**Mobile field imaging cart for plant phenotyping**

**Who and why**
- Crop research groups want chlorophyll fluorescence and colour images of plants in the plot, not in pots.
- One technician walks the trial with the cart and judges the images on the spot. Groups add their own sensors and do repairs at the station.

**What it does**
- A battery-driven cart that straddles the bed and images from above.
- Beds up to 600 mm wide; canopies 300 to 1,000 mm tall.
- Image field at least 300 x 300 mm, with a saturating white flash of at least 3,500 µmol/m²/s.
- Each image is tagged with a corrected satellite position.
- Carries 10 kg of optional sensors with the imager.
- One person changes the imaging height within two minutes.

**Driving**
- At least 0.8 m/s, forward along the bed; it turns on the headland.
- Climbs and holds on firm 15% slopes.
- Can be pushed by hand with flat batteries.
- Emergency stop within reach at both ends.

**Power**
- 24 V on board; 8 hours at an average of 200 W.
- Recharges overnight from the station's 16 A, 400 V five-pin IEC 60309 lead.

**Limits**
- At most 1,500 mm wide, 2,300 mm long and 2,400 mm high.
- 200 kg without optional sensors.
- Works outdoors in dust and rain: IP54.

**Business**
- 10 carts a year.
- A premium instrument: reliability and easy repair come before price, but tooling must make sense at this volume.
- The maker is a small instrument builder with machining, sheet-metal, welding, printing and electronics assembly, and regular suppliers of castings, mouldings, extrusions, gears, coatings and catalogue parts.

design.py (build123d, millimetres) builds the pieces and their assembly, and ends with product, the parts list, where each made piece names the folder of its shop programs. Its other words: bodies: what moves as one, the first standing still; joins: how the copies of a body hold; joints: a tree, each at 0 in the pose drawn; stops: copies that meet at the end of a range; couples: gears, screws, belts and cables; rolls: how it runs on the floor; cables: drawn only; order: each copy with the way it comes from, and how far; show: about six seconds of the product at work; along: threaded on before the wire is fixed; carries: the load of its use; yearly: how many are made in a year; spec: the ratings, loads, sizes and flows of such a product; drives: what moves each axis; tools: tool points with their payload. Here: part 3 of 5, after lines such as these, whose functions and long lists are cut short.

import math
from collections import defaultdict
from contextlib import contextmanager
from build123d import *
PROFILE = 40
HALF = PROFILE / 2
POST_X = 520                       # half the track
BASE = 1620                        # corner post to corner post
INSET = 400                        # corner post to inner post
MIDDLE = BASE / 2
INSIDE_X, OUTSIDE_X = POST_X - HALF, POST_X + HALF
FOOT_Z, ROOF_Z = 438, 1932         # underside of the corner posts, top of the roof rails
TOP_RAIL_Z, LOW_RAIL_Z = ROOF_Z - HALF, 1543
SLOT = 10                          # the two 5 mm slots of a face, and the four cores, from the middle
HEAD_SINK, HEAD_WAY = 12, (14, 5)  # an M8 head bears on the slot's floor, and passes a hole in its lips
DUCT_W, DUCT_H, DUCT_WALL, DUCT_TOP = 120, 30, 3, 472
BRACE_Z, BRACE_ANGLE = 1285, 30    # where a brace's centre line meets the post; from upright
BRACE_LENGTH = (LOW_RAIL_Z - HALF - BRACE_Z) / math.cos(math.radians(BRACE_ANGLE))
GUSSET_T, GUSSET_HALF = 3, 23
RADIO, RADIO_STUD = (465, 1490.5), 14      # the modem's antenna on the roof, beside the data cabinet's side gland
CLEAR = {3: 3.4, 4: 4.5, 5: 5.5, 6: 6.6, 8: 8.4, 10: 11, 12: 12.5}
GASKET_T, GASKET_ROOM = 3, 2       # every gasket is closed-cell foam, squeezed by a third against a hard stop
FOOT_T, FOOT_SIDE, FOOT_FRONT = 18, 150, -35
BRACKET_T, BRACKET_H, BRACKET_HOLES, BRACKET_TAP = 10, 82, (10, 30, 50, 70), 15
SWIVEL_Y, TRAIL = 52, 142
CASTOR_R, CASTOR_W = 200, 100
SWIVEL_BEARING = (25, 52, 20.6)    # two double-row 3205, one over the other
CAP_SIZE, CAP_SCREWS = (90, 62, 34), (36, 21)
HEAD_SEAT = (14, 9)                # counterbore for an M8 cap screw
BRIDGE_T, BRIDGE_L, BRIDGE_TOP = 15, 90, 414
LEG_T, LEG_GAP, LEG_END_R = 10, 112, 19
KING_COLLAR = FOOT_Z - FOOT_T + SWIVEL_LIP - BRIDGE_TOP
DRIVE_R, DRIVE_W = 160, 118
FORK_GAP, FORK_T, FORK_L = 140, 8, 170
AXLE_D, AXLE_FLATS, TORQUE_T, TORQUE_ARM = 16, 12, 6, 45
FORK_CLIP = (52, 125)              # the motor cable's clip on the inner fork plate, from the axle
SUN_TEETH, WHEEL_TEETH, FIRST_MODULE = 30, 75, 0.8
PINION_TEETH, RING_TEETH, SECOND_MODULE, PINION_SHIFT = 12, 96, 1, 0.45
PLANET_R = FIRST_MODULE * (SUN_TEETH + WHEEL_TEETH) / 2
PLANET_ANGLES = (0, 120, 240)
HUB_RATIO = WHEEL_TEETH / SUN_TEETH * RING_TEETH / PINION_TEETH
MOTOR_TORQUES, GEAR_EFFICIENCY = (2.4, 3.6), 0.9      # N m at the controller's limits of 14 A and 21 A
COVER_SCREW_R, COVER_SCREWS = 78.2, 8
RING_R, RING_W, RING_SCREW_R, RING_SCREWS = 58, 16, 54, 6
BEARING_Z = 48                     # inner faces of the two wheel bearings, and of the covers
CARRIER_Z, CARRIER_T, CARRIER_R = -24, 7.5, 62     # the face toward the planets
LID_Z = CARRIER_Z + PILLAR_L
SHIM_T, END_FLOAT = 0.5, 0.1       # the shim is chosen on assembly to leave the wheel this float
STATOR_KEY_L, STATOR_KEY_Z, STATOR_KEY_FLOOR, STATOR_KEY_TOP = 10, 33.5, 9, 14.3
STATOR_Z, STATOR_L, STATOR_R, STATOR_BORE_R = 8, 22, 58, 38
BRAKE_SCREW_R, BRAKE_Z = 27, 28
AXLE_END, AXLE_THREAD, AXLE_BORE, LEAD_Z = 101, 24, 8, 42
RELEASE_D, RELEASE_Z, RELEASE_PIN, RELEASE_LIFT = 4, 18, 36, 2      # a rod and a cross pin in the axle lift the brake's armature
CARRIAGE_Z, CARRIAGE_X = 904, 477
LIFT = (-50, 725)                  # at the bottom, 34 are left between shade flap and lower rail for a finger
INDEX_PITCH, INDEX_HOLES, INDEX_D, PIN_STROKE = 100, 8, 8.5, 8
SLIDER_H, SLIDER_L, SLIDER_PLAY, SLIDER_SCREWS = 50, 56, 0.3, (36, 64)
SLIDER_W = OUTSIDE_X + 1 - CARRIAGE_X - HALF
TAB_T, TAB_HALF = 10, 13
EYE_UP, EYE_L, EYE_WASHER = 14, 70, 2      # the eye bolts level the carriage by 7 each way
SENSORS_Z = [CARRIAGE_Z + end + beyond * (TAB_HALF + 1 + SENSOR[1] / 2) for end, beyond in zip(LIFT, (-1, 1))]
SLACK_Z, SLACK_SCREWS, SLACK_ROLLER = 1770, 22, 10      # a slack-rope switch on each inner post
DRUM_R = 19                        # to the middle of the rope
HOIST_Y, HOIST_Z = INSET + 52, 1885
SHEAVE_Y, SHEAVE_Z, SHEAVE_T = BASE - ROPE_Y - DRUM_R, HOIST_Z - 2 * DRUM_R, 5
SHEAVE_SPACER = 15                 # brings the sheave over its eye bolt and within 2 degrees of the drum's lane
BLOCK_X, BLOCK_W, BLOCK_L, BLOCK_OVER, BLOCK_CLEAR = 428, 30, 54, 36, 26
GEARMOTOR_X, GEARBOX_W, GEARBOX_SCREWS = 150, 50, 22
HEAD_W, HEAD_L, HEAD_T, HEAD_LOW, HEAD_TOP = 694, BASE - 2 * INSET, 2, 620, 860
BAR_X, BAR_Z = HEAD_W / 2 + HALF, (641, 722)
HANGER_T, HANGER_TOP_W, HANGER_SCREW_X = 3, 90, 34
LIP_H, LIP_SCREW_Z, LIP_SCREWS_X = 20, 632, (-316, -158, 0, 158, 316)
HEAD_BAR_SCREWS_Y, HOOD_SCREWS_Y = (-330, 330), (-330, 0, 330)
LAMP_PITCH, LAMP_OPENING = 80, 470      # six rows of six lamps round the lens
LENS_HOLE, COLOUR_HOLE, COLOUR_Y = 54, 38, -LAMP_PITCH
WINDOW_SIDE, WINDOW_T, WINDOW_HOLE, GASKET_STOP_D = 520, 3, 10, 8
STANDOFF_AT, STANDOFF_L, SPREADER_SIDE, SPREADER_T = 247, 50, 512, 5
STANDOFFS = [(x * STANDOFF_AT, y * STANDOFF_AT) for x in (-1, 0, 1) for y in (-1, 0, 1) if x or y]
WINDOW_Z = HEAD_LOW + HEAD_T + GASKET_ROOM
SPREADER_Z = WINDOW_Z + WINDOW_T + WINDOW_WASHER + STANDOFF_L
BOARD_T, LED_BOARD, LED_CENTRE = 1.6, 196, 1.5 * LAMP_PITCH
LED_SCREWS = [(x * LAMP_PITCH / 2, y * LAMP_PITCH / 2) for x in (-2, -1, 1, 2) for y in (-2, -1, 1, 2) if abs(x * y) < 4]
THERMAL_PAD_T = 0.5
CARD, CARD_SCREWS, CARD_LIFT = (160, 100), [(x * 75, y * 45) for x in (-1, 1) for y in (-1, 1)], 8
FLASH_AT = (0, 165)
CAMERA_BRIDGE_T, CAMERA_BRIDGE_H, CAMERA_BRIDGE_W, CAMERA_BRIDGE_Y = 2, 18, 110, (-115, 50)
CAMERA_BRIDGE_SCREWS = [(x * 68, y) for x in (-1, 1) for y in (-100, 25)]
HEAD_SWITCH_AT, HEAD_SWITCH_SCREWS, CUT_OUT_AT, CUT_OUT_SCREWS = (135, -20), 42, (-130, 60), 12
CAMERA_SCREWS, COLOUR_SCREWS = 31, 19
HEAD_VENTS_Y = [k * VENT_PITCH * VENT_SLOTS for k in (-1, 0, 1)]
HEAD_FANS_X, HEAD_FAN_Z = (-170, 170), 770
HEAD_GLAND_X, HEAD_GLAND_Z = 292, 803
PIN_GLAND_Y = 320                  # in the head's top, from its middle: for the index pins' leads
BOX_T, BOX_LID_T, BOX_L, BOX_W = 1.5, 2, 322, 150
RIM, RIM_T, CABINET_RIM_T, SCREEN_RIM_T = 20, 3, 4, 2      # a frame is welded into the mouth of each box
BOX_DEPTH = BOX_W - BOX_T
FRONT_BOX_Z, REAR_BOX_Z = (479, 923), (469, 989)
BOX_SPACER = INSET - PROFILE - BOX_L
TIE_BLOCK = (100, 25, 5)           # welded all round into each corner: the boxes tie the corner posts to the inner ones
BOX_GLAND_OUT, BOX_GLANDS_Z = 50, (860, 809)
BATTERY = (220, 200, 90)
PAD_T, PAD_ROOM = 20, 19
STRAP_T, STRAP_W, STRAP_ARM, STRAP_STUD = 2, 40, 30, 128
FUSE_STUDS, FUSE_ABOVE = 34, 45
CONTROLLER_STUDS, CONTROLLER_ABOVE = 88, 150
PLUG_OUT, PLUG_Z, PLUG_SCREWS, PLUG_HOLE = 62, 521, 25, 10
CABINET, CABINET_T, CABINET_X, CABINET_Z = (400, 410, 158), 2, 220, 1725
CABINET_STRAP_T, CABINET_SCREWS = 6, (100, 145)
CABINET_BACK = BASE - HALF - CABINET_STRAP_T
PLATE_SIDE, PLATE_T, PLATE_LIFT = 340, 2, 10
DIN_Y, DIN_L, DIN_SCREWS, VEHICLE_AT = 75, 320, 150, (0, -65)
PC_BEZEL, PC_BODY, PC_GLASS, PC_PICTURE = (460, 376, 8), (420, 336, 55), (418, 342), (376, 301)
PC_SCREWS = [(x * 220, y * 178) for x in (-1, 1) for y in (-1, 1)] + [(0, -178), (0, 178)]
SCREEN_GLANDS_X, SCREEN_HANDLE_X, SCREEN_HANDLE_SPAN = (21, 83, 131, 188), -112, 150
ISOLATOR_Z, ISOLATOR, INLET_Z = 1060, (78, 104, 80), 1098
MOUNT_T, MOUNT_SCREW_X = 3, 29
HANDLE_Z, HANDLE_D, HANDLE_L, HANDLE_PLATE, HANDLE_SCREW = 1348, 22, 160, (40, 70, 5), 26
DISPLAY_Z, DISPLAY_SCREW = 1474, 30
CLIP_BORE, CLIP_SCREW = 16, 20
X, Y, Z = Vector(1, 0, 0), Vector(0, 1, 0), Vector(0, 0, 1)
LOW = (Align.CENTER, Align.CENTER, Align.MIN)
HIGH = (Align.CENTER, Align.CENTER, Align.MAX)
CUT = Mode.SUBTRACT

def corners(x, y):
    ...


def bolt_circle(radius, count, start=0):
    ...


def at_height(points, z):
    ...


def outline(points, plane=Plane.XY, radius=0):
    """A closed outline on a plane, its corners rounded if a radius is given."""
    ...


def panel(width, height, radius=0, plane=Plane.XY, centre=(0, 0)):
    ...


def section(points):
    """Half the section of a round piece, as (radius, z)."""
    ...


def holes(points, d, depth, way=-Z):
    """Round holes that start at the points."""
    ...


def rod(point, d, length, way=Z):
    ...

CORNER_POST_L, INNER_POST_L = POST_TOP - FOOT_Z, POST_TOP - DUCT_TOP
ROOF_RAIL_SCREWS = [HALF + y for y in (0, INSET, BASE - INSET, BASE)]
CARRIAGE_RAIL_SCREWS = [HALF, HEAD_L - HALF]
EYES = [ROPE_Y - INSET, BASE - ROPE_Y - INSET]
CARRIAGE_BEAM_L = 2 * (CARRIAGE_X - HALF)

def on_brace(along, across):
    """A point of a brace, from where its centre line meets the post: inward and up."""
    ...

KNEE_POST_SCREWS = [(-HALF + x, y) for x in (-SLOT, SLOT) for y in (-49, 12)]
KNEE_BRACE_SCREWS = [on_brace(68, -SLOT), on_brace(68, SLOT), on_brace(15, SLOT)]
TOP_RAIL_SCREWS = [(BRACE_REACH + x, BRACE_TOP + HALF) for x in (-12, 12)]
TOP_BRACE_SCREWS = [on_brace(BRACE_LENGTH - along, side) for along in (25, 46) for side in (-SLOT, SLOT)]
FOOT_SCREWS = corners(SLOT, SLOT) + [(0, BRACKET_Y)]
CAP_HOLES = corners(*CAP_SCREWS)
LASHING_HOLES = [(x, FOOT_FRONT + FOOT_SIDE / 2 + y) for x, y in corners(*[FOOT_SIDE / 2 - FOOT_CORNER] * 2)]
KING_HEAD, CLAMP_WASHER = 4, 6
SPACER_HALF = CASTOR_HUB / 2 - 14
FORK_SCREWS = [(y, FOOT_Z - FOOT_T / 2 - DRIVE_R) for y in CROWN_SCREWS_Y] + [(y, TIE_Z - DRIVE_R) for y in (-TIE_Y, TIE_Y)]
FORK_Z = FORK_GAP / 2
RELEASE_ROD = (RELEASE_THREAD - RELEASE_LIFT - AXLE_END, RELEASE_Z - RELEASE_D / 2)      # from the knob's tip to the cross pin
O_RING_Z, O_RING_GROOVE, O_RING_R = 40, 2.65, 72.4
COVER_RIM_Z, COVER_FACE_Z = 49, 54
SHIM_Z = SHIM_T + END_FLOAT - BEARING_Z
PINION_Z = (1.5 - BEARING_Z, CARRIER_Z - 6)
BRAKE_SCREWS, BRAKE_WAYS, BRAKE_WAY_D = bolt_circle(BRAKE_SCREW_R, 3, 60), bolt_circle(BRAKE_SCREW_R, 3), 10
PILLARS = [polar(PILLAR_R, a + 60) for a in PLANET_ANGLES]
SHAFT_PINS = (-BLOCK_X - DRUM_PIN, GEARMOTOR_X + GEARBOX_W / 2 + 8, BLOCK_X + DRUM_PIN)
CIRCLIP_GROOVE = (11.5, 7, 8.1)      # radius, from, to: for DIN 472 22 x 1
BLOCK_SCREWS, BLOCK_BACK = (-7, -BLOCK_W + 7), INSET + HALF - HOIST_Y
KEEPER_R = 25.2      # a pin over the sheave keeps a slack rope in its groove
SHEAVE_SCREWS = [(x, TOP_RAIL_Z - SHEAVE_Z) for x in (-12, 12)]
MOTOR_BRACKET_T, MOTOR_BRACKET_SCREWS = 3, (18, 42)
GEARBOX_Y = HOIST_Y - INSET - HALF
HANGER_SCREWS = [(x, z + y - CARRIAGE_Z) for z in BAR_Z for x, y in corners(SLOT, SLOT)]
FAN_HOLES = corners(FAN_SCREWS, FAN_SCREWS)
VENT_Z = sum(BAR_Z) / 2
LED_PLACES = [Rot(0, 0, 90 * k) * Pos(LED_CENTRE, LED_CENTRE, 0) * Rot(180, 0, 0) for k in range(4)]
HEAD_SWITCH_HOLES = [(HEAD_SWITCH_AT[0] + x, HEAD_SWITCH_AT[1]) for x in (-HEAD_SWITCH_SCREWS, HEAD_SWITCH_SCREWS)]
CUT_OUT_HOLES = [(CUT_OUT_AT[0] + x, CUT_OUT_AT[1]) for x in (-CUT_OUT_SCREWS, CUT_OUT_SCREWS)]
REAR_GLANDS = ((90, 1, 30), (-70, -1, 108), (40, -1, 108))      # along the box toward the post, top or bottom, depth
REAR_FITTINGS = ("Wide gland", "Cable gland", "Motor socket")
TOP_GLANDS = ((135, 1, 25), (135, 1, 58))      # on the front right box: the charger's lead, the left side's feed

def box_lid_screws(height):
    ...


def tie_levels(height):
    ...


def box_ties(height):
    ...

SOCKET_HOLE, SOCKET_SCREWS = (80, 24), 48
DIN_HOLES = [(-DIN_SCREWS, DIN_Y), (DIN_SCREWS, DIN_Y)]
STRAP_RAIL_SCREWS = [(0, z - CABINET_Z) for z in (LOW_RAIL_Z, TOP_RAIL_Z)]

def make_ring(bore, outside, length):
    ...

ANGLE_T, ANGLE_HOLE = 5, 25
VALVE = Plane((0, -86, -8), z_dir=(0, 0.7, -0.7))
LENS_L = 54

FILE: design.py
def make_earth_lug():
    """Its teeth bite through the anodising."""
    with BuildPart() as lug:
        Cylinder(7, 2, align=LOW)
        extrude(panel(16, 6, centre=(10, 0)), 2)
        rod((12, 0, 2.5), 5, 10, X)
        holes([(0, 0, 2)], 5.3, 2)
    return lug.part


DIN_H = 7.5


def make_din_rail():
    """EN 60715, 35 x 7.5."""
    with BuildPart() as rail:
        half = [(13.5, 0), (13.5, DIN_H - 1), (17.5, DIN_H - 1), (17.5, DIN_H), (12.5, DIN_H), (12.5, 1)]
        extrude(outline(half + [(-y, z) for y, z in half[::-1]], Plane.YZ), DIN_L / 2, both=True)
        holes([(x, 0, 1) for x, _ in DIN_HOLES], CLEAR[4], 1)
    return rail.part


DIN_DEVICES = {      # width, height, depth, terminals a row
    "Fuse block": (72, 80, 60, 6), "Contactor": (45, 80, 85, 3), "Safety relay": (22.5, 100, 100, 3), "Hoist driver": (45, 90, 70, 4),
    "Converter": (55, 110, 100, 4), "Ethernet switch": (46, 110, 85, 2), "Satellite receiver": (70, 90, 60, 3)}


def make_din_device(name):
    """Clips on the rail, whose foot is at z = 0."""
    width, height, depth, terminals = DIN_DEVICES[name]
    half = [(16, 3), (height / 2, 3), (height / 2, 0.6 * depth), (height / 2 - 15, 0.6 * depth), (height / 2 - 15, depth)]
    claw = [(17.6, DIN_H), (17.6, DIN_H - 1), (16, DIN_H - 1)]
    with BuildPart() as device:
        extrude(outline(claw + half + [(-y, z) for y, z in (claw + half)[::-1]], Plane.YZ), width / 2, both=True)
        holes([(width * ((k + 0.5) / terminals - 0.5), side * (height / 2 - 7), 0.6 * depth) for k in range(terminals) for side in (-1, 1)], 5, 5)
    return device.part


def make_head_socket():
    with BuildPart() as socket:
        extrude(panel(2 * SOCKET_SCREWS + 14, 36, 4), 4)
        extrude(panel(SOCKET_HOLE[0], 34, 5), 42)
        extrude(panel(SOCKET_HOLE[0] - 2, SOCKET_HOLE[1] - 2, 3), -14)
        rod((-15, 0, 42), 24, 14)
        holes([(x, 0, 4) for x in (-SOCKET_SCREWS, SOCKET_SCREWS)], CLEAR[4], 4)
    return socket.part


def make_panel_computer():
    """The bezel stands on the door's face; the case reaches in along +z."""
    with BuildPart() as computer:
        extrude(panel(*PC_BEZEL[:2], 4), -PC_BEZEL[2])
        chamfer(computer.faces().sort_by(Axis.Z)[0].edges(), 3)
        extrude(panel(*PC_BODY[:2], 3), PC_BODY[2])
        extrude(panel(*PC_GLASS, 2, Plane.XY.offset(-PC_BEZEL[2])), 3, mode=CUT)
        with Locations(*[(x, 30, PC_BODY[2]) for x in range(-150, 151, 30)]):
            Box(18, 220, 8, align=HIGH, mode=CUT)
        holes(at_height(PC_SCREWS, 0), 4, 6)
    return computer.part


def make_touch_frame():
    with BuildPart() as frame:
        extrude(panel(*PC_GLASS, 2), 3)
        extrude(panel(*PC_PICTURE), 3, mode=CUT)
    return frame.part


def make_display_panel():
    with BuildPart() as picture:
        extrude(panel(*PC_PICTURE, plane=Plane.XY.offset(0.5)), 2.5)
    return picture.part


GRIP_OUT = 46


def make_handle_posts():
    with BuildPart() as posts:
        for side in (-1, 1):
            extrude(panel(14, 26, 2, centre=(side * SCREEN_HANDLE_SPAN / 2, 0)), GRIP_OUT + 14)
        rod((-SCREEN_HANDLE_SPAN / 2, 0, GRIP_OUT), 14, SCREEN_HANDLE_SPAN, X)
        holes([(side * SCREEN_HANDLE_SPAN / 2, 0, 0) for side in (-1, 1)], 5, 14, Z)
    return posts.part


def make_handle_grip():
    return make_ring(14, 24, SCREEN_HANDLE_SPAN - 14)


def make_stop_body():
    """The threaded barrel passes a 22.5 hole; the contact block lies behind its nut."""
    with BuildPart() as body:
        revolve(section([(0, -42), (10, -42), (10, -14), (11, -14), (11, 0), (20, 0), (20, 2), (14, 2), (14, 10), (0, 10)]), Axis.Z)
    return body.part


def make_stop_button():
    with BuildPart() as button:
        revolve(section([(0, 10), (9, 10), (9, 18), (20, 20), (20, 26), (14, 30), (0, 31)]), Axis.Z)
    return button.part


def sunk_screw_heads(points, d, depth):
    """The slotted screws of a bought case, each at the foot of its well; they face +z."""
    holes(points, d + 1.5, depth)
    for x, y, z in points:
        rod((x, y, z - depth), d, 1.5)
        with Locations((x, y, z - depth + 1.5)):
            Box(d, 1, 1, align=HIGH, mode=CUT)

def make_isolator():
    width, height, depth = ISOLATOR
    with BuildPart() as case:
        extrude(panel(width, height, 6), depth)
        chamfer(case.faces().sort_by(Axis.Z)[-1].edges(), 4)
        with Locations((0, 0, depth - 26)):
            add(Solid.extrude(Face(panel(width + 2, height + 2).wire(), [panel(width - 1.6, height - 1.6, 5.2).wire()]), Z), mode=CUT)
        rod((0, height / 2, 32), 23, 24, Y)
        rod((20, -height / 2, 50), 23, 6, -Y)
        sunk_screw_heads(at_height(corners(width / 2 - 10, height / 2 - 10), depth), 6, 4)
        holes([(x, 0, 0) for x in (-MOUNT_SCREW_X, MOUNT_SCREW_X)], 4, 10, Z)
    return case.part


def make_isolator_knob():
    with BuildPart() as knob:
        Cylinder(16, 5, align=LOW)
        extrude(outline([(-30, -3), (20, -6), (20, 6), (-30, 3)], radius=2), 18)
    return knob.part


INLET_OUT, INLET_LOW, INLET_HIGH = 35, -21, 52


def make_inlet_case():
    """IEC 60309 wall inlet; y is up, and it looks down."""
    with BuildPart() as case:
        loft([panel(w, d, 20, Plane.XZ.offset(-y), (0, d / 2)) for w, d, y in ((70, 70, INLET_LOW), (66, 66, 20), (54, 56, INLET_HIGH))], ruled=True)
        extrude(panel(2 * MOUNT_SCREW_X + 12, 16, 2), 10)
        rod((0, INLET_HIGH, 30), 22, 18, Y)
        sunk_screw_heads([(x, 28, 66) for x in (-17, 17)], 5, 11)
        holes([(x, 0, 0) for x in (-MOUNT_SCREW_X, MOUNT_SCREW_X)], 4, 10, Z)
    return case.part


def make_inlet_shroud():
    with BuildPart() as shroud:
        Cylinder(28.5, 42, align=LOW)
        holes([(0, 0, 42)], 51, 36)
        with PolarLocations(13.25, 5):
            Cylinder(2.5, 36, align=LOW)
        rod((13.25, 0, 0), 7, 37)      # earth
    return shroud.part


def make_inlet_cap():
    """A bayonet holds it on the shroud; while the cart charges, it hangs from its cord, which isn't drawn."""
    with BuildPart() as cap:
        revolve(section([(0, 42), (28.6, 42), (28.6, 30), (32, 30), (32, 45), (0, 45)]), Axis.Z)
    return cap.part


def make_battery_plug():
    with BuildPart() as plug:
        extrude(panel(34, 88, 3), 16)
        with Locations((0, 0, 16)):
            Box(34, 1.5, 2, align=HIGH, mode=CUT)
        holes([(0, y, 16) for y in (-PLUG_SCREWS, PLUG_SCREWS)], CLEAR[3], 16)
    return plug.part


def make_twist_grip():
    with BuildPart() as grip:
        revolve(section([(11.1, 0), (19, 0), (19, 4), (15, 7), (16.5, 40), (16.5, 70), (15, 98), (17, 100), (17, 102.5), (11.1, 102.5)]), Axis.Z)
    return grip.part


def make_grip_cap():
    with BuildPart() as cap:
        revolve(section([(0, 102.5), (16, 102.5), (16, 106), (13, 108), (0, 108)]), Axis.Z)
    return cap.part


def make_throttle_housing():
    with BuildPart() as housing:
        Cylinder(22, 22, align=LOW)
        extrude(outline([(-14, -12), (-30, -30), (-12, -42), (10, -18)], radius=3), 22)
        with Locations(Plane((-21, -36, 11), x_dir=(0, 0, 1), z_dir=(-2, -3, 0))):
            Box(14, 10, 3, align=LOW)      # the thumb rocker that steers
        holes([(0, 0, 0)], HANDLE_D, 22, Z)
        holes([(0, 0, 11)], 5, 23, X)
    return housing.part


LEVER_PIVOT, LEVER_SCREW, LEVER_TURN = 44, -20, 325


def make_lever_clamp():
    """A slit collar; the lever's fork stands out along x."""
    with BuildPart() as clamp:
        Cylinder(16, 16)
        extrude(outline([(LEVER_SCREW - 6, -7), (0, -7), (0, -14), (LEVER_PIVOT + 8, -7), (LEVER_PIVOT + 8, 7), (0, 14), (0, 7), (LEVER_SCREW - 6, 7)]), 8, both=True)
        holes([(0, 0, -8)], HANDLE_D, 16, Z)
        with Locations((LEVER_SCREW, 0, 0)):
            Box(20, 1.5, 16, mode=CUT)
        holes([(LEVER_SCREW, 7, 0)], CLEAR[4], 7, -Y)
        holes([(LEVER_SCREW, 0, 0)], 4, 7, -Y)
        with Locations((LEVER_PIVOT, 0, 0)):
            Box(28, 8.2, 16, mode=CUT)
        rod((LEVER_PIVOT, -6, 0), 5, 12, Y)
    return clamp.part


def make_brake_lever():
    with BuildPart() as lever:
        extrude(outline([(-7, -7), (7, -7), (9, 14), (21, 40), (24, 84), (18, 84), (14, 42), (-7, 14)], Plane.XZ, 2), 4, both=True)
        holes([(0, -4, 0)], 5.1, 8, Y)
    return lever.part


DISPLAY_SIZE, DISPLAY_OUT = (46, 90, 16), 72


def make_ride_display():
    """Its foot lies on the post; y is up, z outward, and it looks toward +x."""
    with BuildPart() as display:
        extrude(panel(14, 2 * DISPLAY_SCREW + 14, 3), 3)
        rod((0, 0, 0), 12, 30)
        extrude(panel(*DISPLAY_SIZE[:2], 12, Plane.YZ, (0, DISPLAY_OUT)), DISPLAY_SIZE[2] / 2, both=True)
        extrude(panel(32, 52, 3, Plane.YZ.offset(DISPLAY_SIZE[2] / 2), (0, DISPLAY_OUT + 8)), -1.5, mode=CUT)
        holes([(0, y, 3) for y in (-DISPLAY_SCREW, DISPLAY_SCREW)], CLEAR[5], 3)
    return display.part


def make_ride_glass():
    with BuildPart() as glass:
        extrude(panel(32, 52, 3, Plane.YZ.offset(DISPLAY_SIZE[2] / 2), (0, DISPLAY_OUT + 8)), -1.5)
    return glass.part


def make_modem_antenna():
    """Its stud passes the roof."""
    with BuildPart() as antenna:
        revolve(section([(0, -RADIO_STUD), (6, -RADIO_STUD), (6, 0), (20, 0), (20, 6), (15, 40), (0, 40)]), Axis.Z)
    return antenna.part


def make_plug_in(d, length):
    with BuildPart() as insert:
        Cylinder(d / 2, length, align=LOW)
    return insert.part


# ================================================================ where every copy stands, and in what order it goes in
# Every screw without a lock nut goes in with medium thread locker, which also seals its thread; every ball bearing is the sealed 2RS kind.
PLACES, BODIES, STANDARD, SEALING = defaultdict(list), defaultdict(list), {}, {}
JOINS, JOINTS, COUPLES, STOPS, DRIVES, ORDER = [], [], [], [], [], []
OPEN_STEPS, OPEN_BODY, OPENING, SLOTS = [ORDER], ["frame"], [None], {}
SIDES = {-1: "left", 1: "right"}
SCREW_NAMES = {"ISO4762": "Cap screw", "ISO7380": "Button screw", "ISO10642": "Countersunk screw", "ISO4026": "Set screw", "ISO4017": "Bolt"}
CAP, BUTTON, SUNK, GRUB, BOLT = SCREW_NAMES


def on(point, normal, x=None):
    return Plane(tuple(point), x_dir=x, z_dir=normal).location


def point_of(place, *point):
    return (place * Pos(*point)).position


def way_of(place, way=Z):
    return point_of(place, *way) - place.position


def numbers(vector):
    return [round(v, 4) for v in vector]


def enter(piece, places, body=None):
    names = []
    for place in places if isinstance(places, list) else [places]:
        PLACES[piece].append(place)
        names.append(f"{piece}-{len(PLACES[piece])}")
    BODIES[body or OPEN_BODY[-1]] += names
    return names


def step(names, way, travel):
    """A piece comes from that way; inside a box, it has first come in through the opening."""
    way_in, opening = {"from": numbers(way), "travel": travel}, OPENING[-1]
    if opening is not None and way.dot(opening.normalized()) > 0.99:
        way_in["travel"] = round(opening.length)
    elif opening is not None and abs(way.dot(opening.normalized())) < 0.01:
        way_in = {"path": [numbers(way * (travel + RIM)), numbers(opening)]}
    OPEN_STEPS[-1].append({"put": names, **(way_in if OPEN_STEPS[-1] else {})})
    return names


def put(piece, places, way=Z, travel=60, body=None):
    """One copy (its name is returned) or a list of them, as one step."""
    names = step(enter(piece, places, body), way, travel)
    return names if isinstance(places, list) else names[0]


def unit(parts, way=Z, travel=60):
    """The parts of one bought unit, each as (piece, place, body)."""
    return step([enter(*part)[0] for part in parts], way, travel)


def join(a, b, how):
    JOINS.extend([name, b, how] for name in (a if isinstance(a, list) else [a]))


@contextmanager
def group(name, way=Z, travel=100):
    OPEN_STEPS.append([])
    with through(None):
        yield
    steps = OPEN_STEPS.pop()
    step(["@" + name], way, travel)
    OPEN_STEPS[-1].insert(-1, {"group": name, "steps": steps})


@contextmanager
def through(opening):
    OPENING.append(opening)
    yield
    OPENING.pop()


@contextmanager
def body(name):
    OPEN_BODY.append(name)
    yield
    OPEN_BODY.pop()


def screws(standard, size, length, places, sealing=False):
    """Each comes in along its own axis. A sealing screw has an O-ring sunk in the underside of its head."""
    piece = f"{SCREW_NAMES[standard]} M{size}x{length}"
    if sealing:
        piece = "Sealing " + piece[0].lower() + piece[1:]
    (SEALING if sealing else STANDARD)[piece] = (standard, size, length)
    by_way = defaultdict(list)
    for place in places:
        by_way[tuple(numbers(way_of(place)))].append(place)
    return [name for way, some in by_way.items() for name in put(piece, some, Vector(way), length + 2)]


def screws_on(place, standard, size, length, points, normal=Z, sealing=False):
    return screws(standard, size, length, [place * on(p, normal) for p in points], sealing)


def profile(piece, place, length, way=Z, travel=60):
    """A profile gets its slot nuts before it goes in. A spring ball keeps each in its place, and one that is missed rolls in through the slot; the ball isn't drawn"""
    with group(f"{piece} {len(PLACES[piece]) + 1} with its nuts".lower(), way, travel):
        name = put(piece, place)
        SLOTS[name] = (step([], way_of(place), length + 20), way_of(place), piece in ("Corner post", "Inner post", "Brace", "Head bar"))
    return name


def slot_nuts(rail, points, normal, size=5, piece=None):
    waiting, along, small = SLOTS[rail]
    names = enter(piece or ("Small slot nut" if small else f"Large slot nut M{size}"), [on(p, normal, along) for p in points])
    waiting += names
    return names


def bolt_on(rail, points, normal, grip, length, standard=BUTTON, size=5, sealing=False):
    """Screws through a grip into slot nuts; the points lie on the profile's face."""
    points = [Vector(p) for p in points]
    slot_nuts(rail, points, normal, size)
    return screws(standard, size, length, [on(p + normal * grip, normal) for p in points], sealing)


def bearing(number, place, inner_body, outer_body, way, travel=30):
    return unit([(f"Bearing {number} inner", place, inner_body), (f"Bearing {number} outer", place, outer_body)], way, travel)


def gland(place, wall, opening, piece="Cable gland"):
    put(piece, place, way_of(place), 15)
    with through(opening):
        put("Wide gland nut" if piece.startswith("Wide") else "Gland nut", place * on((0, 0, -wall), -Z), -way_of(place), 12)


def hinge(name, parent, at, axis, **more):
    JOINTS.append({"name": name, "type": "hinge", "on": parent, "moves": name, "at": numbers(at), "axis": numbers(axis), **more})


POSTS, GUIDES, ROOF_RAILS, TOP_RAILS, LOW_RAILS = {}, {}, {}, {}, {}


def side_frame(side):
    x = side * POST_X
    ROOF_RAILS[side] = profile("Roof rail", on((x, -HALF, TOP_RAIL_Z), Y, Z), BASE + PROFILE)
    for y in (0, BASE):
        POSTS[side, y] = profile("Corner post", Pos(x, y, FOOT_Z), CORNER_POST_L, -Z)
    for y in (INSET, BASE - INSET):
        GUIDES[side, y] = profile("Inner post", Pos(x, y, DUCT_TOP), INNER_POST_L, -Z)
    screws(CAP, 8, 45, [Pos(x, y - HALF, ROOF_Z - HEAD_SINK) for y in ROOF_RAIL_SCREWS])
    duct = put("Lower rail", on((x, INSET - HALF, DUCT_TOP - DUCT_H / 2), Y, -X), -Z)
    screws(CAP, 8, 20, [on((x, y, DUCT_TOP - DUCT_WALL), -Z) for y in (INSET, BASE - INSET)])
    for y, toward in ((INSET - HALF, 1), (BASE - INSET + HALF, -1)):
        join(put("Duct bung", on((x, y + toward, DUCT_TOP - DUCT_H / 2), Y * toward, X * side), Y * -toward, 20), duct, "glue")


def tie_cross_rails(side):
    seats = [on((side * OUTSIDE_X, y, LOW_RAIL_Z), X * side) for y in (0, BASE)]
    put("Large washer M8", seats, X * side, 10)
    screws(BUTTON, 8, 60, [seat * Pos(0, 0, 2) for seat in seats])
    for y, toward in ((0, 1), (INSET, -1), (BASE, -1)):
        corner, inward, along = Vector(side * INSIDE_X, y + toward * HALF, TOP_RAIL_Z), X * -side, Y * toward
        put("Cast angle", on(corner, inward.cross(along), inward), -Z)
        bolt_on(TOP_RAILS[y], [corner + inward * ANGLE_HOLE], along, ANGLE_T, 16, CAP, 8)
        bolt_on(ROOF_RAILS[side], [corner + along * ANGLE_HOLE], inward, ANGLE_T, 16, CAP, 8)


def knee(side, y):
    inward, start = X * -side, Vector(side * INSIDE_X, y, BRACE_Z)
    across, along = (inward * u + Z * v for u, v in (on_brace(0, 1), on_brace(1, 0)))
    brace = profile("Brace", on(start, along, across), BRACE_LENGTH + 40, -Y)
    face = lambda points: [start - Y * HALF + inward * u + Z * v for u, v in points]
    place = on(start - Y * (HALF + GUSSET_T * (side > 0)), inward.cross(Z), inward)
    for gusset, rail, rail_screws, brace_screws, length in (("Knee gusset", POSTS[side, y], KNEE_POST_SCREWS, KNEE_BRACE_SCREWS, 8), ("Top gusset", LOW_RAILS[y], TOP_RAIL_SCREWS, TOP_BRACE_SCREWS, 12)):
        put(gusset, place, -Y, 20)
        bolt_on(rail, face(rail_screws), -Y, GUSSET_T, length)
        bolt_on(brace, face(brace_screws), -Y, GUSSET_T, 8)


def build_frame():
    side_frame(-1)
    for y in (0, BASE):
        LOW_RAILS[y] = profile("Cross rail", on((-INSIDE_X, y, LOW_RAIL_Z), X, Y), 2 * INSIDE_X, X)
    for y in (0, INSET, BASE):
        TOP_RAILS[y] = profile("Cross rail", on((-INSIDE_X, y, TOP_RAIL_Z), X, Y), 2 * INSIDE_X, X)
    tie_cross_rails(-1)
    with group("right side frame", X):
        side_frame(1)
    tie_cross_rails(1)
    for side in SIDES:
        for y in (0, BASE):
            knee(side, y)


def fix_foot(side, y, place):
    """Bracket and screws that tie a corner post to the plate under it."""
    out = way_of(place, -Y)
    put("Foot screw", place * on((0, 0, HEAD_SEAT[1] - FOOT_T), -Z), -Z, 50)
    screws_on(place, SUNK, 5, 35, at_height(FOOT_SCREWS[:4], -FOOT_T), -Z)
    bracket = place * on((0, -HALF, 0), -Y, X)
    put("Foot bracket", bracket, out, 30)
    slot_nuts(POSTS[side, y], [point_of(bracket, x, BRACKET_HOLES[0], 0) for x in (-SLOT, SLOT)], out, piece="Slot bar")
    screws_on(bracket, BUTTON, 5, 16, [(x, z, BRACKET_T) for x in (-SLOT, SLOT) for z in BRACKET_HOLES])
    screws_on(place, SUNK, 5, 30, at_height(FOOT_SCREWS[4:], -FOOT_T), -Z)


TYRES = []


def build_castor(side):
    fork, wheel, x = f"{SIDES[side]} swivel", f"{SIDES[side]} castor wheel", side * POST_X
    foot, pin, axle = Pos(x, 0, FOOT_Z), Pos(x, SWIVEL_Y, BRIDGE_TOP), on((x, SWIVEL_Y - TRAIL, CASTOR_R), X, Y)
    put("Foot plate", foot, -Z)
    fix_foot(side, 0, foot)
    screws_on(foot, BUTTON, 6, 12, at_height(LASHING_HOLES, 0))
    with group(f"{SIDES[side]} king pin with its bearings", Z, 50):      # the lower outer ring stands on the foot plate's lip
        king = put("King pin", pin, body=fork)
        rings = [bearing("3205", pin * Pos(0, 0, KING_COLLAR + k * SWIVEL_BEARING[2]), fork, "frame", -Z, 70) for k in (1, 0)]
        join([inner for inner, _ in rings], king, "press")
    with body(fork):
        put("Swivel collar", pin, -Z, 30)
        with group(f"{SIDES[side]} castor fork", -Z):
            bridge = put("Fork bridge", pin)
            join(put("Fork leg", [axle * Pos(0, 0, z) for z in (-LEG_GAP / 2 - LEG_T, LEG_GAP / 2)], -Z), bridge, "weld")
        join(king, bridge, "press")      # the anvil bears on the king pin's bare head, so that no press works through the balls
        put("Clamp washer", pin * Pos(0, 0, -BRIDGE_T - CLAMP_WASHER), -Z, 20)
        screws_on(pin, BOLT, 12, 30, [(0, 0, -BRIDGE_T - CLAMP_WASHER)], -Z)
    seat = Pos(x, SWIVEL_Y, FOOT_Z)
    cap = put("Swivel cap", seat, Z, 50)
    join([outer for _, outer in rings], cap, "press")      # with the anvil under the foot plate
    with through(Z * 60):
        screws_on(seat, CAP, 8, 40, at_height(CAP_HOLES, CAP_SIZE[2] - HEAD_SEAT[1]))
    with body(fork):
        with group(wheel, -Z, 250):
            rim, cover, _ = unit([("Castor rim", axle, wheel), ("Castor tyre", axle, wheel), ("Tyre valve", axle * VALVE.location, wheel)])
            for end in (-1, 1):
                seat = axle * on((0, 0, end * SPACER_HALF), Z * end)
                join(bearing("6204", seat, fork, wheel, X * end)[1], rim, "press")
                put("Wheel bush", seat * Pos(0, 0, 14), X * end, 30)
                if end < 0:
                    put("Wheel spacer", axle, X, 80)
        screws_on(axle, BOLT, 12, 150, [(0, 0, -LEG_GAP / 2 - LEG_T)], -Z)
        put("Lock nut M12", axle * Pos(0, 0, LEG_GAP / 2 + LEG_T), X, 30)
    hinge(fork, "frame", pin.position, Z)
    hinge(wheel, fork, axle.position, -X)
    TYRES.append([wheel, cover])


HUBS = {side: on((side * POST_X, BASE, DRIVE_R), X * -side, Y * -side) for side in SIDES}      # the cables leave inboard, the release knobs stand outboard


def build_hub_motor(side, hub):
    wheel, rotor, inward = f"{SIDES[side]} drive wheel", f"{SIDES[side]} rotor", way_of(hub)
    hinge(wheel, "frame", hub.position, -X)
    hinge(rotor, "frame", hub.position, -X)
    axle = put("Hub axle", hub)
    join(put("Stator key", hub * on((-STATOR_KEY_FLOOR, 0, STATOR_KEY_Z), -X, Z), way_of(hub, -X), 20), axle, "press")      # tight in its P9 keyway
    put("Release pin", hub * on((-RELEASE_PIN / 2, 0, RELEASE_Z), X), way_of(hub, X), 40)
    with group(f"{SIDES[side]} stator", inward, 110):
        carrier = put("Stator carrier", hub)
        stator = put("Stator", hub * Pos(0, 0, STATOR_Z), -inward, 40)
        join(stator, carrier, "glue")
        _, disc = unit([("Brake body", hub, None), ("Brake disc", hub, rotor)], -inward, 40)
        screws_on(hub, BUTTON, 4, 12, at_height(BRAKE_SCREWS, BRAKE_Z + 5))
    join(carrier, axle, "press")
    with group(rotor + " with its sun", -inward, 90), body(rotor):
        rotor_hub, cup = put("Rotor hub", hub), put("Rotor cup", hub, inward)
        magnets = put("Magnet ring", hub * Pos(0, 0, STATOR_Z), inward)
        sun = put("Sun gear", hub, -inward, 30)
        for z in (0, 7):
            inner, outer = bearing("6903", hub * Pos(0, 0, z), "frame", rotor, inward, 40)
            join(outer, rotor_hub, "press")
            join(inner, axle, "glue")      # with retaining compound, so that no press works through the balls
    join([cup, sun], rotor_hub, "press")
    join(disc, rotor_hub, "glue")      # its hub is bonded on, and the disc floats on that hub's splines; drawn as one
    join(magnets, cup, "glue")
    pinions, planets = [], [f"{SIDES[side]} planet {k + 1}" for k in range(len(PLANET_ANGLES))]
    put("Release rod", hub * Pos(0, 0, RELEASE_ROD[0]), -inward, 70)
    with group(f"{SIDES[side]} planet carrier", -inward, 100):
        plate = put("Planet carrier", hub)
        for planet, angle in zip(planets, PLANET_ANGLES):
            place = hub * Rot(0, 0, angle) * Pos(PLANET_R, 0, 0)
            hinge(planet, "frame", place.position, -X)
            with group(planet + " with its bearings", inward, 50), body(planet):
                pinion = put("Planet pinion", place)
                near, _ = bearing("6900", place * Pos(0, 0, PINION_Z[1]), planet, "frame", inward)
                gear = put("Planet wheel", place, inward, 30)
                far, _ = bearing("698", place * Pos(0, 0, LID_Z), planet, "frame", inward)
            join([near, gear, far], pinion, "press")      # in a jig that lines a tooth of the wheel up with one of the pinion
            pinions.append((pinion, gear))
        put("Carrier pillar", [hub * Pos(*p) for p in PILLARS], inward, 30)
        put("Carrier lid", hub, inward, 30)
        screws_on(hub, BUTTON, 4, 25, at_height(PILLARS, LID_Z + CARRIER_T))
    join(plate, axle, "press")      # in a jig that lines their flats up
    join(put("Bearing shim", hub * Pos(0, 0, SHIM_Z - SHIM_T), -inward, 60), plate, "glue")      # stuck to its shoulder, so that it stays there when the cover is off
    with body(wheel):
        for end, piece in ((1, "Motor cover"), (-1, "Gear cover")):
            place = hub * Rot(0, 90 - 90 * end, 0)
            with group(f"{SIDES[side]} {piece.lower()}", inward * end, 100):
                cover = put(piece, place)
                join(put("Lip seal", place * Pos(0, 0, 60), inward * -end, 40), cover, "press")
                join(bearing("6004", place * Pos(0, 0, BEARING_Z), "frame", wheel, inward * -end, 40)[1], cover, "press")
                put("Cover O-ring", place * Pos(0, 0, O_RING_Z), inward * -end, 20)
                if end < 0:
                    ring = put("Ring gear", hub, inward, 40)
                    screws_on(place, BUTTON, 4, 16, at_height(bolt_circle(RING_SCREW_R, RING_SCREWS), COVER_FACE_Z), sealing=True)
            if end > 0:
                with group(f"{SIDES[side]} shell with its tyre", -inward, 200):
                    shell, cover_tyre = put("Hub shell", hub), put("Drive tyre", hub, inward, 120)
                    join(cover_tyre, shell, "glue")
            screws_on(place, CAP, 4, 14, at_height(bolt_circle(COVER_SCREW_R, COVER_SCREWS), COVER_RIM_Z))
    for planet, (pinion, _) in zip(planets, pinions):
        COUPLES.append({"follows": planet, "drive": wheel, "ratio": RING_TEETH / PINION_TEETH, "between": [pinion, ring]})
    COUPLES.append({"follows": rotor, "drive": planets[0], "ratio": -WHEEL_TEETH / SUN_TEETH, "between": [sun, pinions[0][1]]})
    rated, peak = (round(torque * HUB_RATIO * GEAR_EFFICIENCY) for torque in MOTOR_TORQUES)
    DRIVES.append({"joint": wheel, "by": [stator, magnets], "rated": rated, "peak": peak, "speed": 358, "brake": True})      # 1 m/s, with the motor at 1,190 rpm
    TYRES.append([wheel, cover_tyre])
    return axle


def build_drive(side):
    crown, hub = Pos(side * POST_X, BASE, FOOT_Z) * Rot(0, 0, 180), HUBS[side]
    put("Fork crown", crown, -Z)
    fix_foot(side, BASE, crown)
    faces = [hub * on((0, 0, end * FORK_Z), Z * end, X * end) for end in (-1, 1)]
    for face in faces:
        put("Fork plate", face, way_of(face))
        if face is faces[0]:
            put("Tie rod", [hub * Pos(y, z, -FORK_Z) for y, z in FORK_SCREWS[-2:]], way_of(hub))
        screws_on(face, BUTTON, 8, 25, at_height(FORK_SCREWS, FORK_T))
    with group(f"{SIDES[side]} hub motor", -Z, 200):
        axle = build_hub_motor(side, hub)
    for face in faces:
        put("Torque plate", face * Pos(0, 0, FORK_T), way_of(face), 30)
        screws_on(face, CAP, 6, 14, [(0, TORQUE_ARM, FORK_T + TORQUE_T)])
        put("Axle nut", face * Pos(0, 0, FORK_T + TORQUE_T), way_of(face), 25)
    join(put("Cable seal", hub * Pos(0, 0, AXLE_END), way_of(hub), 20), axle, "press")
    put("Release knob", hub * on((0, 0, RELEASE_ROD[0]), -Z), way_of(hub, -Z), 30)
    clip = hub * Pos(side * FORK_CLIP[0], FORK_CLIP[1], FORK_Z + FORK_T)
    put("Cable clip", clip, way_of(hub), 20)
    screws_on(clip, BUTTON, 5, 10, [(0, CLIP_SCREW, 3)])


BEAMS, CARRIAGE_RAILS, PINS = {}, {}, []
GUIDE_ENDS = ((INSET, 1), (BASE - INSET, -1))
SLACK_PLACES = {(side, y): on((side * (POST_X - SLOT), y + toward * HALF, SLACK_Z), Y * toward, X * -side) for side in SIDES for y, toward in GUIDE_ENDS}


def build_carriage():
    with body("carriage"):
        with group("carriage frame", -Y, 1400):
            for side in SIDES:
                CARRIAGE_RAILS[side] = profile("Carriage rail", on((side * CARRIAGE_X, INSET, CARRIAGE_Z), Y, X * side), HEAD_L, X * side)
                if side < 0:
                    for y, toward in GUIDE_ENDS:
                        BEAMS[y] = profile("Carriage beam", on((-CARRIAGE_BEAM_L / 2, y + toward * HALF, CARRIAGE_Z), X, Y), CARRIAGE_BEAM_L, X)
                screws(CAP, 8, 45, [on((side * (CARRIAGE_X + HALF - HEAD_SINK), INSET + y, CARRIAGE_Z), X * side) for y in CARRIAGE_RAIL_SCREWS])
                for y in EYES:
                    top, bottom = (on((side * CARRIAGE_X, INSET + y, CARRIAGE_Z + up * HALF), Z * up) for up in (1, -1))
                    put("Heavy washer M5", top, Z, 10)
                    with group(f"eye bolt {len(PLACES['Eye bolt']) + 1} with its nut", Z, EYE_L):
                        put("Eye bolt", top * Pos(0, 0, EYE_UP))
                        put("Nut M5", top * Pos(0, 0, EYE_WASHER), -Z, EYE_L)
                    put("Heavy washer M5", bottom, -Z, 25)
                    put("Lock nut M5", bottom * Pos(0, 0, EYE_WASHER), -Z, 25)
        for side in SIDES:
            for y, toward in GUIDE_ENDS:
                out, along, face = X * side, Y * toward, Vector(side * (CARRIAGE_X + HALF), y, CARRIAGE_Z)
                pin, tab = f"{SIDES[side]} {'front' if toward > 0 else 'rear'} pin", on(face + out * SLIDER_W, out, along)
                with group(pin + "'s slider with its sleeves", along, 30):
                    slider = put("Slider", on(face + along * (HALF + SLIDER_PLAY), out.cross(along), out))
                    join(put("Slider sleeve", [on(face + along * s, out) for s in SLIDER_SCREWS], out), slider, "press")
                put("Pin tab", tab, out, 20)
                bolt_on(CARRIAGE_RAILS[side], [face + along * s for s in SLIDER_SCREWS], out, SLIDER_W + TAB_T, 65, CAP, 8)
                place = on(point_of(tab, 0, 0, TAB_T), out, -Z)
                parts = unit([("Index body", place, None), ("Index pin", place, pin)], out, 30)
                PINS.append((pin, place.position, out, parts, slider, GUIDES[side, y], Vector(side * (POST_X - SLOT), y + toward * HALF, CARRIAGE_Z), along))
    JOINTS.append({"name": "lift", "type": "slide", "on": "frame", "moves": "carriage", "at": [0, MIDDLE, CARRIAGE_Z], "axis": [0, 0, 1], "range": list(LIFT),
                   "after": {pin[0]: PIN_STROKE for pin in PINS}})
    for pin, at, out, parts, slider, guide, slot, along in PINS:
        JOINTS.append({"name": pin, "type": "slide", "on": "carriage", "moves": pin, "at": numbers(at), "axis": numbers(out), "range": [0, PIN_STROKE], "holds_by": parts})
        STOPS.extend({"joint": pin, "at": end, "between": parts} for end in (0, PIN_STROKE))
        for end, beyond in zip(LIFT, (-1, 1)):      # a slot nut, locked by its set screw, ends the travel
            point = slot + Z * (end + beyond * (SLIDER_H / 2 + 5))
            STOPS.append({"joint": "lift", "at": end, "between": [slider, *slot_nuts(guide, [point], along)]})
            screws(GRUB, 5, 6, [on(point - along * 0.5, along)])
    for z in SENSORS_Z:
        point = Vector(OUTSIDE_X, INSET + SLOT, z)
        put("Limit sensor", on(point, X, Y), X, 20)
        bolt_on(GUIDES[1, INSET], [point], X, 5, 10, CAP)


def build_hoist():
    axis, rail_face = on((0, HOIST_Y, HOIST_Z), X, Y), INSET + HALF
    with group("hoist", -Z, 120):
        shaft = put("Hoist shaft", axis, body="hoist")
        motor = axis * Pos(0, 0, GEARMOTOR_X)
        drive = unit([("Hoist gearmotor", motor, None), ("Hoist output", motor, "hoist")], X, 420)
        bracket = on((GEARMOTOR_X + GEARBOX_W / 2, rail_face, HOIST_Z), Y, -X)
        put("Motor bracket", bracket, X, 340)
        screws_on(bracket, CAP, 5, 10, [(-MOTOR_BRACKET_T, y, GEARBOX_Y + z) for y, z in corners(GEARBOX_SCREWS, 14)], -X)
        for side in SIDES:
            end = on((side * BLOCK_X, HOIST_Y, HOIST_Z), X * side, Y)
            with group(f"{SIDES[side]} bearing block", X * side, 110):
                block = put("Bearing block", end)
                inner, outer = bearing("6002", end * Pos(0, 0, -9), "hoist", "frame", X * side)
            join(outer, block, "press")
            join(inner, shaft, "press")
            put("Rope drum", end, X * side, 80, "hoist")
        for z, length in zip(SHAFT_PINS, (30, 22, 30)):
            join(put(f"Spring pin 5x{length}", axis * on((-length / 2, 0, z), X), Y, 40, "hoist"), shaft, "press")
    bolt_on(TOP_RAILS[INSET], [(side * (BLOCK_X + z), rail_face, TOP_RAIL_Z) for side in SIDES for z in BLOCK_SCREWS], Y, BLOCK_L, 65, CAP)
    bolt_on(TOP_RAILS[INSET], [(bracket.position.X + x, rail_face, TOP_RAIL_Z) for x in MOTOR_BRACKET_SCREWS], Y, MOTOR_BRACKET_T, 12)
    hinge("hoist", "frame", axis.position, -X)
    COUPLES.append({"follows": "hoist", "drive": "lift", "ratio": math.degrees(1 / DRUM_R), "cable": True})
    # 14 N m rated and 25 peak at 10 rpm, on drums of 19 radius; it has no brake, but a worm that locks itself
    DRIVES.append({"joint": "lift", "by": drive, "rated": 700, "peak": 1300, "speed": 20, "brake": True})
    for side in SIDES:
        inward, name = X * -side, f"{SIDES[side]} sheave"
        plate = on((side * INSIDE_X, SHEAVE_Y, SHEAVE_Z), inward, Y * -side)
        with group(name + " plate with its keeper", inward, 20):
            carrier = put("Sheave plate", plate)
            join(put("Spring pin 5x30", plate * Pos(0, KEEPER_R), inward, 20), carrier, "press")
        bolt_on(ROOF_RAILS[side], [point_of(plate, x, y, 0) for x, y in SHEAVE_SCREWS], inward, SHEAVE_T, 16)
        put("Sheave spacer", plate * Pos(0, 0, SHEAVE_T), inward, 30)
        seat = plate * Pos(0, 0, SHEAVE_T + SHEAVE_SPACER)
        with group(name + " with its bearing", inward, 20):
            sheave = put("Sheave", seat, body=name)
            join(bearing("608", seat, "frame", name, inward)[1], sheave, "press")
            join(put("Circlip", seat * Pos(0, 0, CIRCLIP_GROOVE[1]), inward, 10, name), sheave, "snap")
        put("Shim", seat * Pos(0, 0, 7), inward, 10)
        screws_on(seat, CAP, 8, 40, [(0, 0, 9)])
        put("Lock nut M8", plate * on((0, 0, 0), -Z), -inward, 20)
        hinge(name, "frame", plate.position, X)
    for (side, y), place in SLACK_PLACES.items():
        put("Slack switch", place, way_of(place), 30)
        bolt_on(GUIDES[side, y], [point_of(place, 0, v, 0) for v in (-SLACK_SCREWS, SLACK_SCREWS)], way_of(place), 3, 8)


def filter_fan(place, wall):
    put("Filter fan", place, way_of(place), 45)
    screws_on(place, BUTTON, 4, 10, at_height(FAN_HOLES, -wall), -Z)


def mount_card(piece, place):
    put("Board spacer", [place * Pos(*p) for p in CARD_SCREWS], way_of(place), 10)
    put(piece, place * Pos(0, 0, CARD_LIFT), way_of(place), 30)
    screws_on(place, BUTTON, 3, 6, at_height(CARD_SCREWS, CARD_LIFT + BOARD_T))


SPREADER_TOP = SPREADER_Z + SPREADER_T
CAMERA_Z = SPREADER_TOP + CAMERA_BRIDGE_H


def build_optics():
    level = lambda z: Pos(0, MIDDLE, z)
    pan = put("Head pan", level(HEAD_LOW))
    gasket = put("Window gasket", level(HEAD_LOW + HEAD_T), Z, 30)
    put("Gasket stop", [level(HEAD_LOW + HEAD_T) * Pos(*p) for p in STANDOFFS], Z, 30)
    join([pan, put("Window", level(WINDOW_Z), Z, 30)], gasket, "glue")
    put("Large washer M5", [level(WINDOW_Z + WINDOW_T) * Pos(*p) for p in STANDOFFS], Z, 30)
    put("Hex spacer", [level(SPREADER_Z - STANDOFF_L) * Pos(*p) for p in STANDOFFS], Z, 30)
    screws_on(level(HEAD_LOW), BUTTON, 4, 16, at_height(STANDOFFS, 0), -Z)
    with group("lamp panel", Z, 60):
        spreader = put("Heat spreader", level(SPREADER_Z))
        for place in LED_PLACES:
            pad = put("Thermal pad", level(SPREADER_Z) * place, -Z, 30)
            place = level(SPREADER_Z - THERMAL_PAD_T) * place
            board = put("LED board", place, -Z, 30)
            join([spreader, board], pad, "glue")
            screws_on(place, BUTTON, 3, 6, at_height(LED_SCREWS, BOARD_T))
            join(put("Reflector", [place * Pos(x * LAMP_PITCH, y * LAMP_PITCH, BOARD_T) for x in (-1, 0, 1) for y in (-1, 0, 1)], -Z, 30), board, "glue")
    screws_on(level(SPREADER_TOP), BUTTON, 4, 16, at_height(STANDOFFS, 0))
    mount_card("Flash board", level(SPREADER_TOP) * Pos(*FLASH_AT))
    for piece, at, points in (("Head switch", HEAD_SWITCH_AT, HEAD_SWITCH_HOLES), ("Thermal cut-out", CUT_OUT_AT, CUT_OUT_HOLES)):
        put(piece, level(SPREADER_TOP) * Pos(*at), Z, 30)
        screws_on(level(SPREADER_TOP), BUTTON, 3, 6, at_height(points, 2))
    with group("cameras", Z, 80):
        main, colour = level(CAMERA_Z), level(CAMERA_Z) * Pos(0, COLOUR_Y)
        put("Camera bridge", main)
        put("Fluorescence camera", main)
        screws_on(main, CAP, 4, 10, at_height(corners(CAMERA_SCREWS, CAMERA_SCREWS), -CAMERA_BRIDGE_T), -Z)
        put("Colour camera", colour)
        screws_on(colour, CAP, 3, 10, at_height(corners(COLOUR_SCREWS, COLOUR_SCREWS), -CAMERA_BRIDGE_T), -Z)
        for pieces, place in ((("Main lens barrel", "Main lens glass"), main), (("Colour lens barrel", "Colour lens glass"), colour), (("Filter ring", "Filter glass"), main * Pos(0, 0, -LENS_L))):
            unit([(piece, place, None) for piece in pieces], -Z, 20)
    screws_on(level(SPREADER_TOP + CAMERA_BRIDGE_T), BUTTON, 4, 6, at_height(CAMERA_BRIDGE_SCREWS, 0))
    return pan

def build_head():
    bars = {}
    with body("carriage"):
        with through(Y * -1400), group("imaging head", -Z, 30):
            housing = put("Head housing", Pos(0, MIDDLE, HEAD_TOP) * Rot(180, 0, 0))
            for y, toward in GUIDE_ENDS:
                join(put("Clinch nut M4", [on((x, y + toward * HEAD_T, LIP_SCREW_Z), Y * toward) for x in LIP_SCREWS_X], Y * toward, 10), housing, "press")
                gland(on((toward * HEAD_GLAND_X, y, HEAD_GLAND_Z), Y * -toward), HEAD_T, Z * -220)
            gland(Pos(0, MIDDLE + PIN_GLAND_Y, HEAD_TOP), HEAD_T, None)
            for x in HEAD_FANS_X:
                filter_fan(on((x, BASE - INSET, HEAD_FAN_Z), Y, -X), HEAD_T)
            for side in SIDES:
                out = X * side
                join(put("Vent mat", [on((side * (HEAD_W / 2 - HEAD_T), MIDDLE + y, VENT_Z), -out, Y) for y in HEAD_VENTS_Y], -out, 10), housing, "glue")
                for z in BAR_Z:
                    bars[side, z] = profile("Head bar", on((side * BAR_X, INSET, z), Y, X), HEAD_L, out)
                    with through(Z * -160):
                        bolt_on(bars[side, z], [(side * HEAD_W / 2, MIDDLE + y, z + SLOT) for y in HEAD_BAR_SCREWS_Y], -out, HEAD_T, 8)
                for piece, z, slot in (("Shade flap", BAR_Z[0], -SLOT), ("Hood", BAR_Z[1], SLOT)):
                    put(piece, on((side * (BAR_X + HALF), MIDDLE, z + slot), out, -Z), out, 110)
                    bolt_on(bars[side, z], [(side * (BAR_X + HALF), MIDDLE + y, z + slot) for y in HOOD_SCREWS_Y], out, HEAD_T, 8)
            with group("optics", -Z, 220):
                pan = build_optics()
            join(pan, housing, "glue")      # silicone sealant between its lips and the walls keeps the rain out; it is cut to open the head
            for y, toward in GUIDE_ENDS:
                screws(BUTTON, 4, 8, [on((x, y - toward * HEAD_T, LIP_SCREW_Z), Y * -toward) for x in LIP_SCREWS_X], sealing=True)
                for side in SIDES:
                    hanger = on((side * BAR_X, y, CARRIAGE_Z), Y * -toward, X * toward)
                    put("Hanger", hanger, Y * -toward, 20)
                    screws_on(hanger, BUTTON, 5, 20, at_height(HANGER_SCREWS, HANGER_T))
        for y, toward in GUIDE_ENDS:
            bolt_on(BEAMS[y], [(side * BAR_X + x, y, CARRIAGE_Z) for side in SIDES for x in (-HANGER_SCREW_X, HANGER_SCREW_X)], Y * -toward, HANGER_T, 14, CAP, 8)


BOXES = {}


def close_lid(place, gasket, lid, depth, t, points, size):
    put(gasket, place * Pos(0, 0, depth - GASKET_T), way_of(place), 15)
    put(lid, place * Pos(0, 0, depth), way_of(place), 15)
    screws_on(place, BUTTON, size, 2 * size + 2, at_height(points, depth + t), sealing=True)


def build_box(side, front):
    end, (low, top), y, toward = ("Front", FRONT_BOX_Z, 0, 1) if front else ("Rear", REAR_BOX_Z, BASE, -1)
    height, inward, along, post = top - low, X * -side, Y * toward, side * toward
    place = on((side * (POST_X + BOX_W / 2), y + toward * (HALF + BOX_L / 2), (low + top) / 2), inward, Y * -side)
    opening = inward * (BOX_W + 40)
    battery_y = BOX_T + PAD_ROOM + (BATTERY[1] - height) / 2
    BOXES[side, front] = floor = place * Pos(0, battery_y + BATTERY[1] / 2, BOX_T)      # the battery's top edge, on the outer wall
    fittings = [("Fuse holder", FUSE_STUDS, FUSE_ABOVE)] + [("Motor controller", CONTROLLER_STUDS, CONTROLLER_ABOVE)] * (not front)
    with group(f"{end.lower()} {SIDES[side]} box with its studs", -inward, 170):
        box = put(f"{end} {SIDES[side]} box", place)
        studs = [(STRAP_STUD, -BATTERY[1] / 2)] + [fitting[1:] for fitting in fittings]
        for stud in put("Weld stud", [floor * Pos(s * x, v) for x, v in studs for s in (-1, 1)], inward, 160):
            join(stud, box, "weld")      # stud welded, so that the outside stays smooth
        blocks = [place * on((u * (BOX_L / 2 - BOX_T), v, BOX_W / 2), X * -u, Z) for u in (-1, 1) for v in tie_levels(height)]
        join(put("Tie block", blocks, inward, 160), box, "weld")
        join(put(f"{end} box rim", place * Pos(0, 0, BOX_DEPTH - GASKET_ROOM - RIM_T), inward, 20), box, "weld")
        for z in BOX_GLANDS_Z if front else ():
            gland(on((side * (POST_X + BOX_GLAND_OUT), HALF, z), -Y), BOX_T, opening)
        for (x, up, z), piece in zip(TOP_GLANDS * (side > 0), ["Cable gland"] * 2) if front else zip(REAR_GLANDS, REAR_FITTINGS):
            gland(place * on((post * x, up * height / 2, z), Y * up), BOX_T, opening + along * 60 * front, piece)
        ties = [point_of(place, -post * (BOX_L / 2 + BOX_SPACER), v, z) for v, z in box_ties(height)]
        join(put("Box spacer", [on(p, -along) for p in ties], along, 20), box, "glue")      # set in sealant over their holes, so that they come with the box
    for pair, up in ((ties[:2], 1), (ties[2:], -1)):
        with through(opening + Z * up * 100):
            bolt_on(POSTS[side, y], [p - along * (BOX_L + BOX_SPACER) for p in pair], along, BOX_T + TIE_BLOCK[2], 12, sealing=True)
            bolt_on(GUIDES[side, y + toward * INSET], pair, -along, BOX_SPACER + BOX_T + TIE_BLOCK[2], 50, CAP, sealing=True)
    if front and side > 0:
        plug = on((POST_X + PLUG_OUT, HALF, PLUG_Z), -Y, X)
        put("Battery plug", plug, -Y, 20)
        screws_on(plug, CAP, 3, 25, [(0, v, 16) for v in (-PLUG_SCREWS, PLUG_SCREWS)])
        put("Lock nut M3", [plug * on((0, v, -BOX_T), -Z) for v in (-PLUG_SCREWS, PLUG_SCREWS)], Y, 15)
    with through(opening):
        join(put("Battery pad", place * on((0, BOX_T - height / 2, BOX_T + BATTERY[2] / 2), Y, X)), box, "glue")
        put("Battery", place * Pos(0, battery_y, BOX_T), inward)
        with group(f"{end.lower()} {SIDES[side]} strap with its pads", inward):
            crown = place * Pos(0, battery_y, BOX_T + BATTERY[2] + GASKET_ROOM)
            strap = put("Battery strap", crown)
            legs = [on((s * (BATTERY[0] / 2 + GASKET_ROOM), 0, -BATTERY[2] / 2), X * -s, Z) for s in (-1, 1)]
            join(put("Strap pad", [crown * pad for pad in (on((0, 0, 0), -Z, X), *legs)], -inward, 110), strap, "glue")
        put("Flange nut", [floor * Pos(s * STRAP_STUD, -BATTERY[1] / 2, STRAP_T) for s in (-1, 1)], inward)
        for piece, x, v in fittings:
            put(piece, floor * Pos(0, v), inward)
            put("Flange nut", [floor * Pos(s * x, v, 3) for s in (-1, 1)], inward)
    close_lid(place, f"{end} box gasket", f"{end} box lid", BOX_DEPTH, BOX_LID_T, box_lid_screws(height), 3)


CABINETS = {side: on((side * CABINET_X, CABINET_BACK, CABINET_Z), -Y, X) for side in SIDES}
PLATES = {side: place * Pos(0, 0, CABINET_T + PLATE_LIFT + PLATE_T) for side, place in CABINETS.items()}
ON_DIN_RAIL = {-1: (("Fuse block", -100), ("Safety relay", -48), ("Contactor", -9), ("Contactor", 41), ("Hoist driver", 95)),
               1: (("Fuse block", -108), ("Converter", -36), ("Ethernet switch", 25), ("Satellite receiver", 98))}


def hang_strap(face, y):
    """Between the two cross rails of one end."""
    strap = face * Pos(0, 0, -CABINET_STRAP_T)
    put("Cabinet strap", strap, way_of(face), 20)
    for rail, point in zip((LOW_RAILS[y], TOP_RAILS[y]), STRAP_RAIL_SCREWS):
        bolt_on(rail, [point_of(strap, *point, 0)], way_of(face), CABINET_STRAP_T, 16, SUNK)
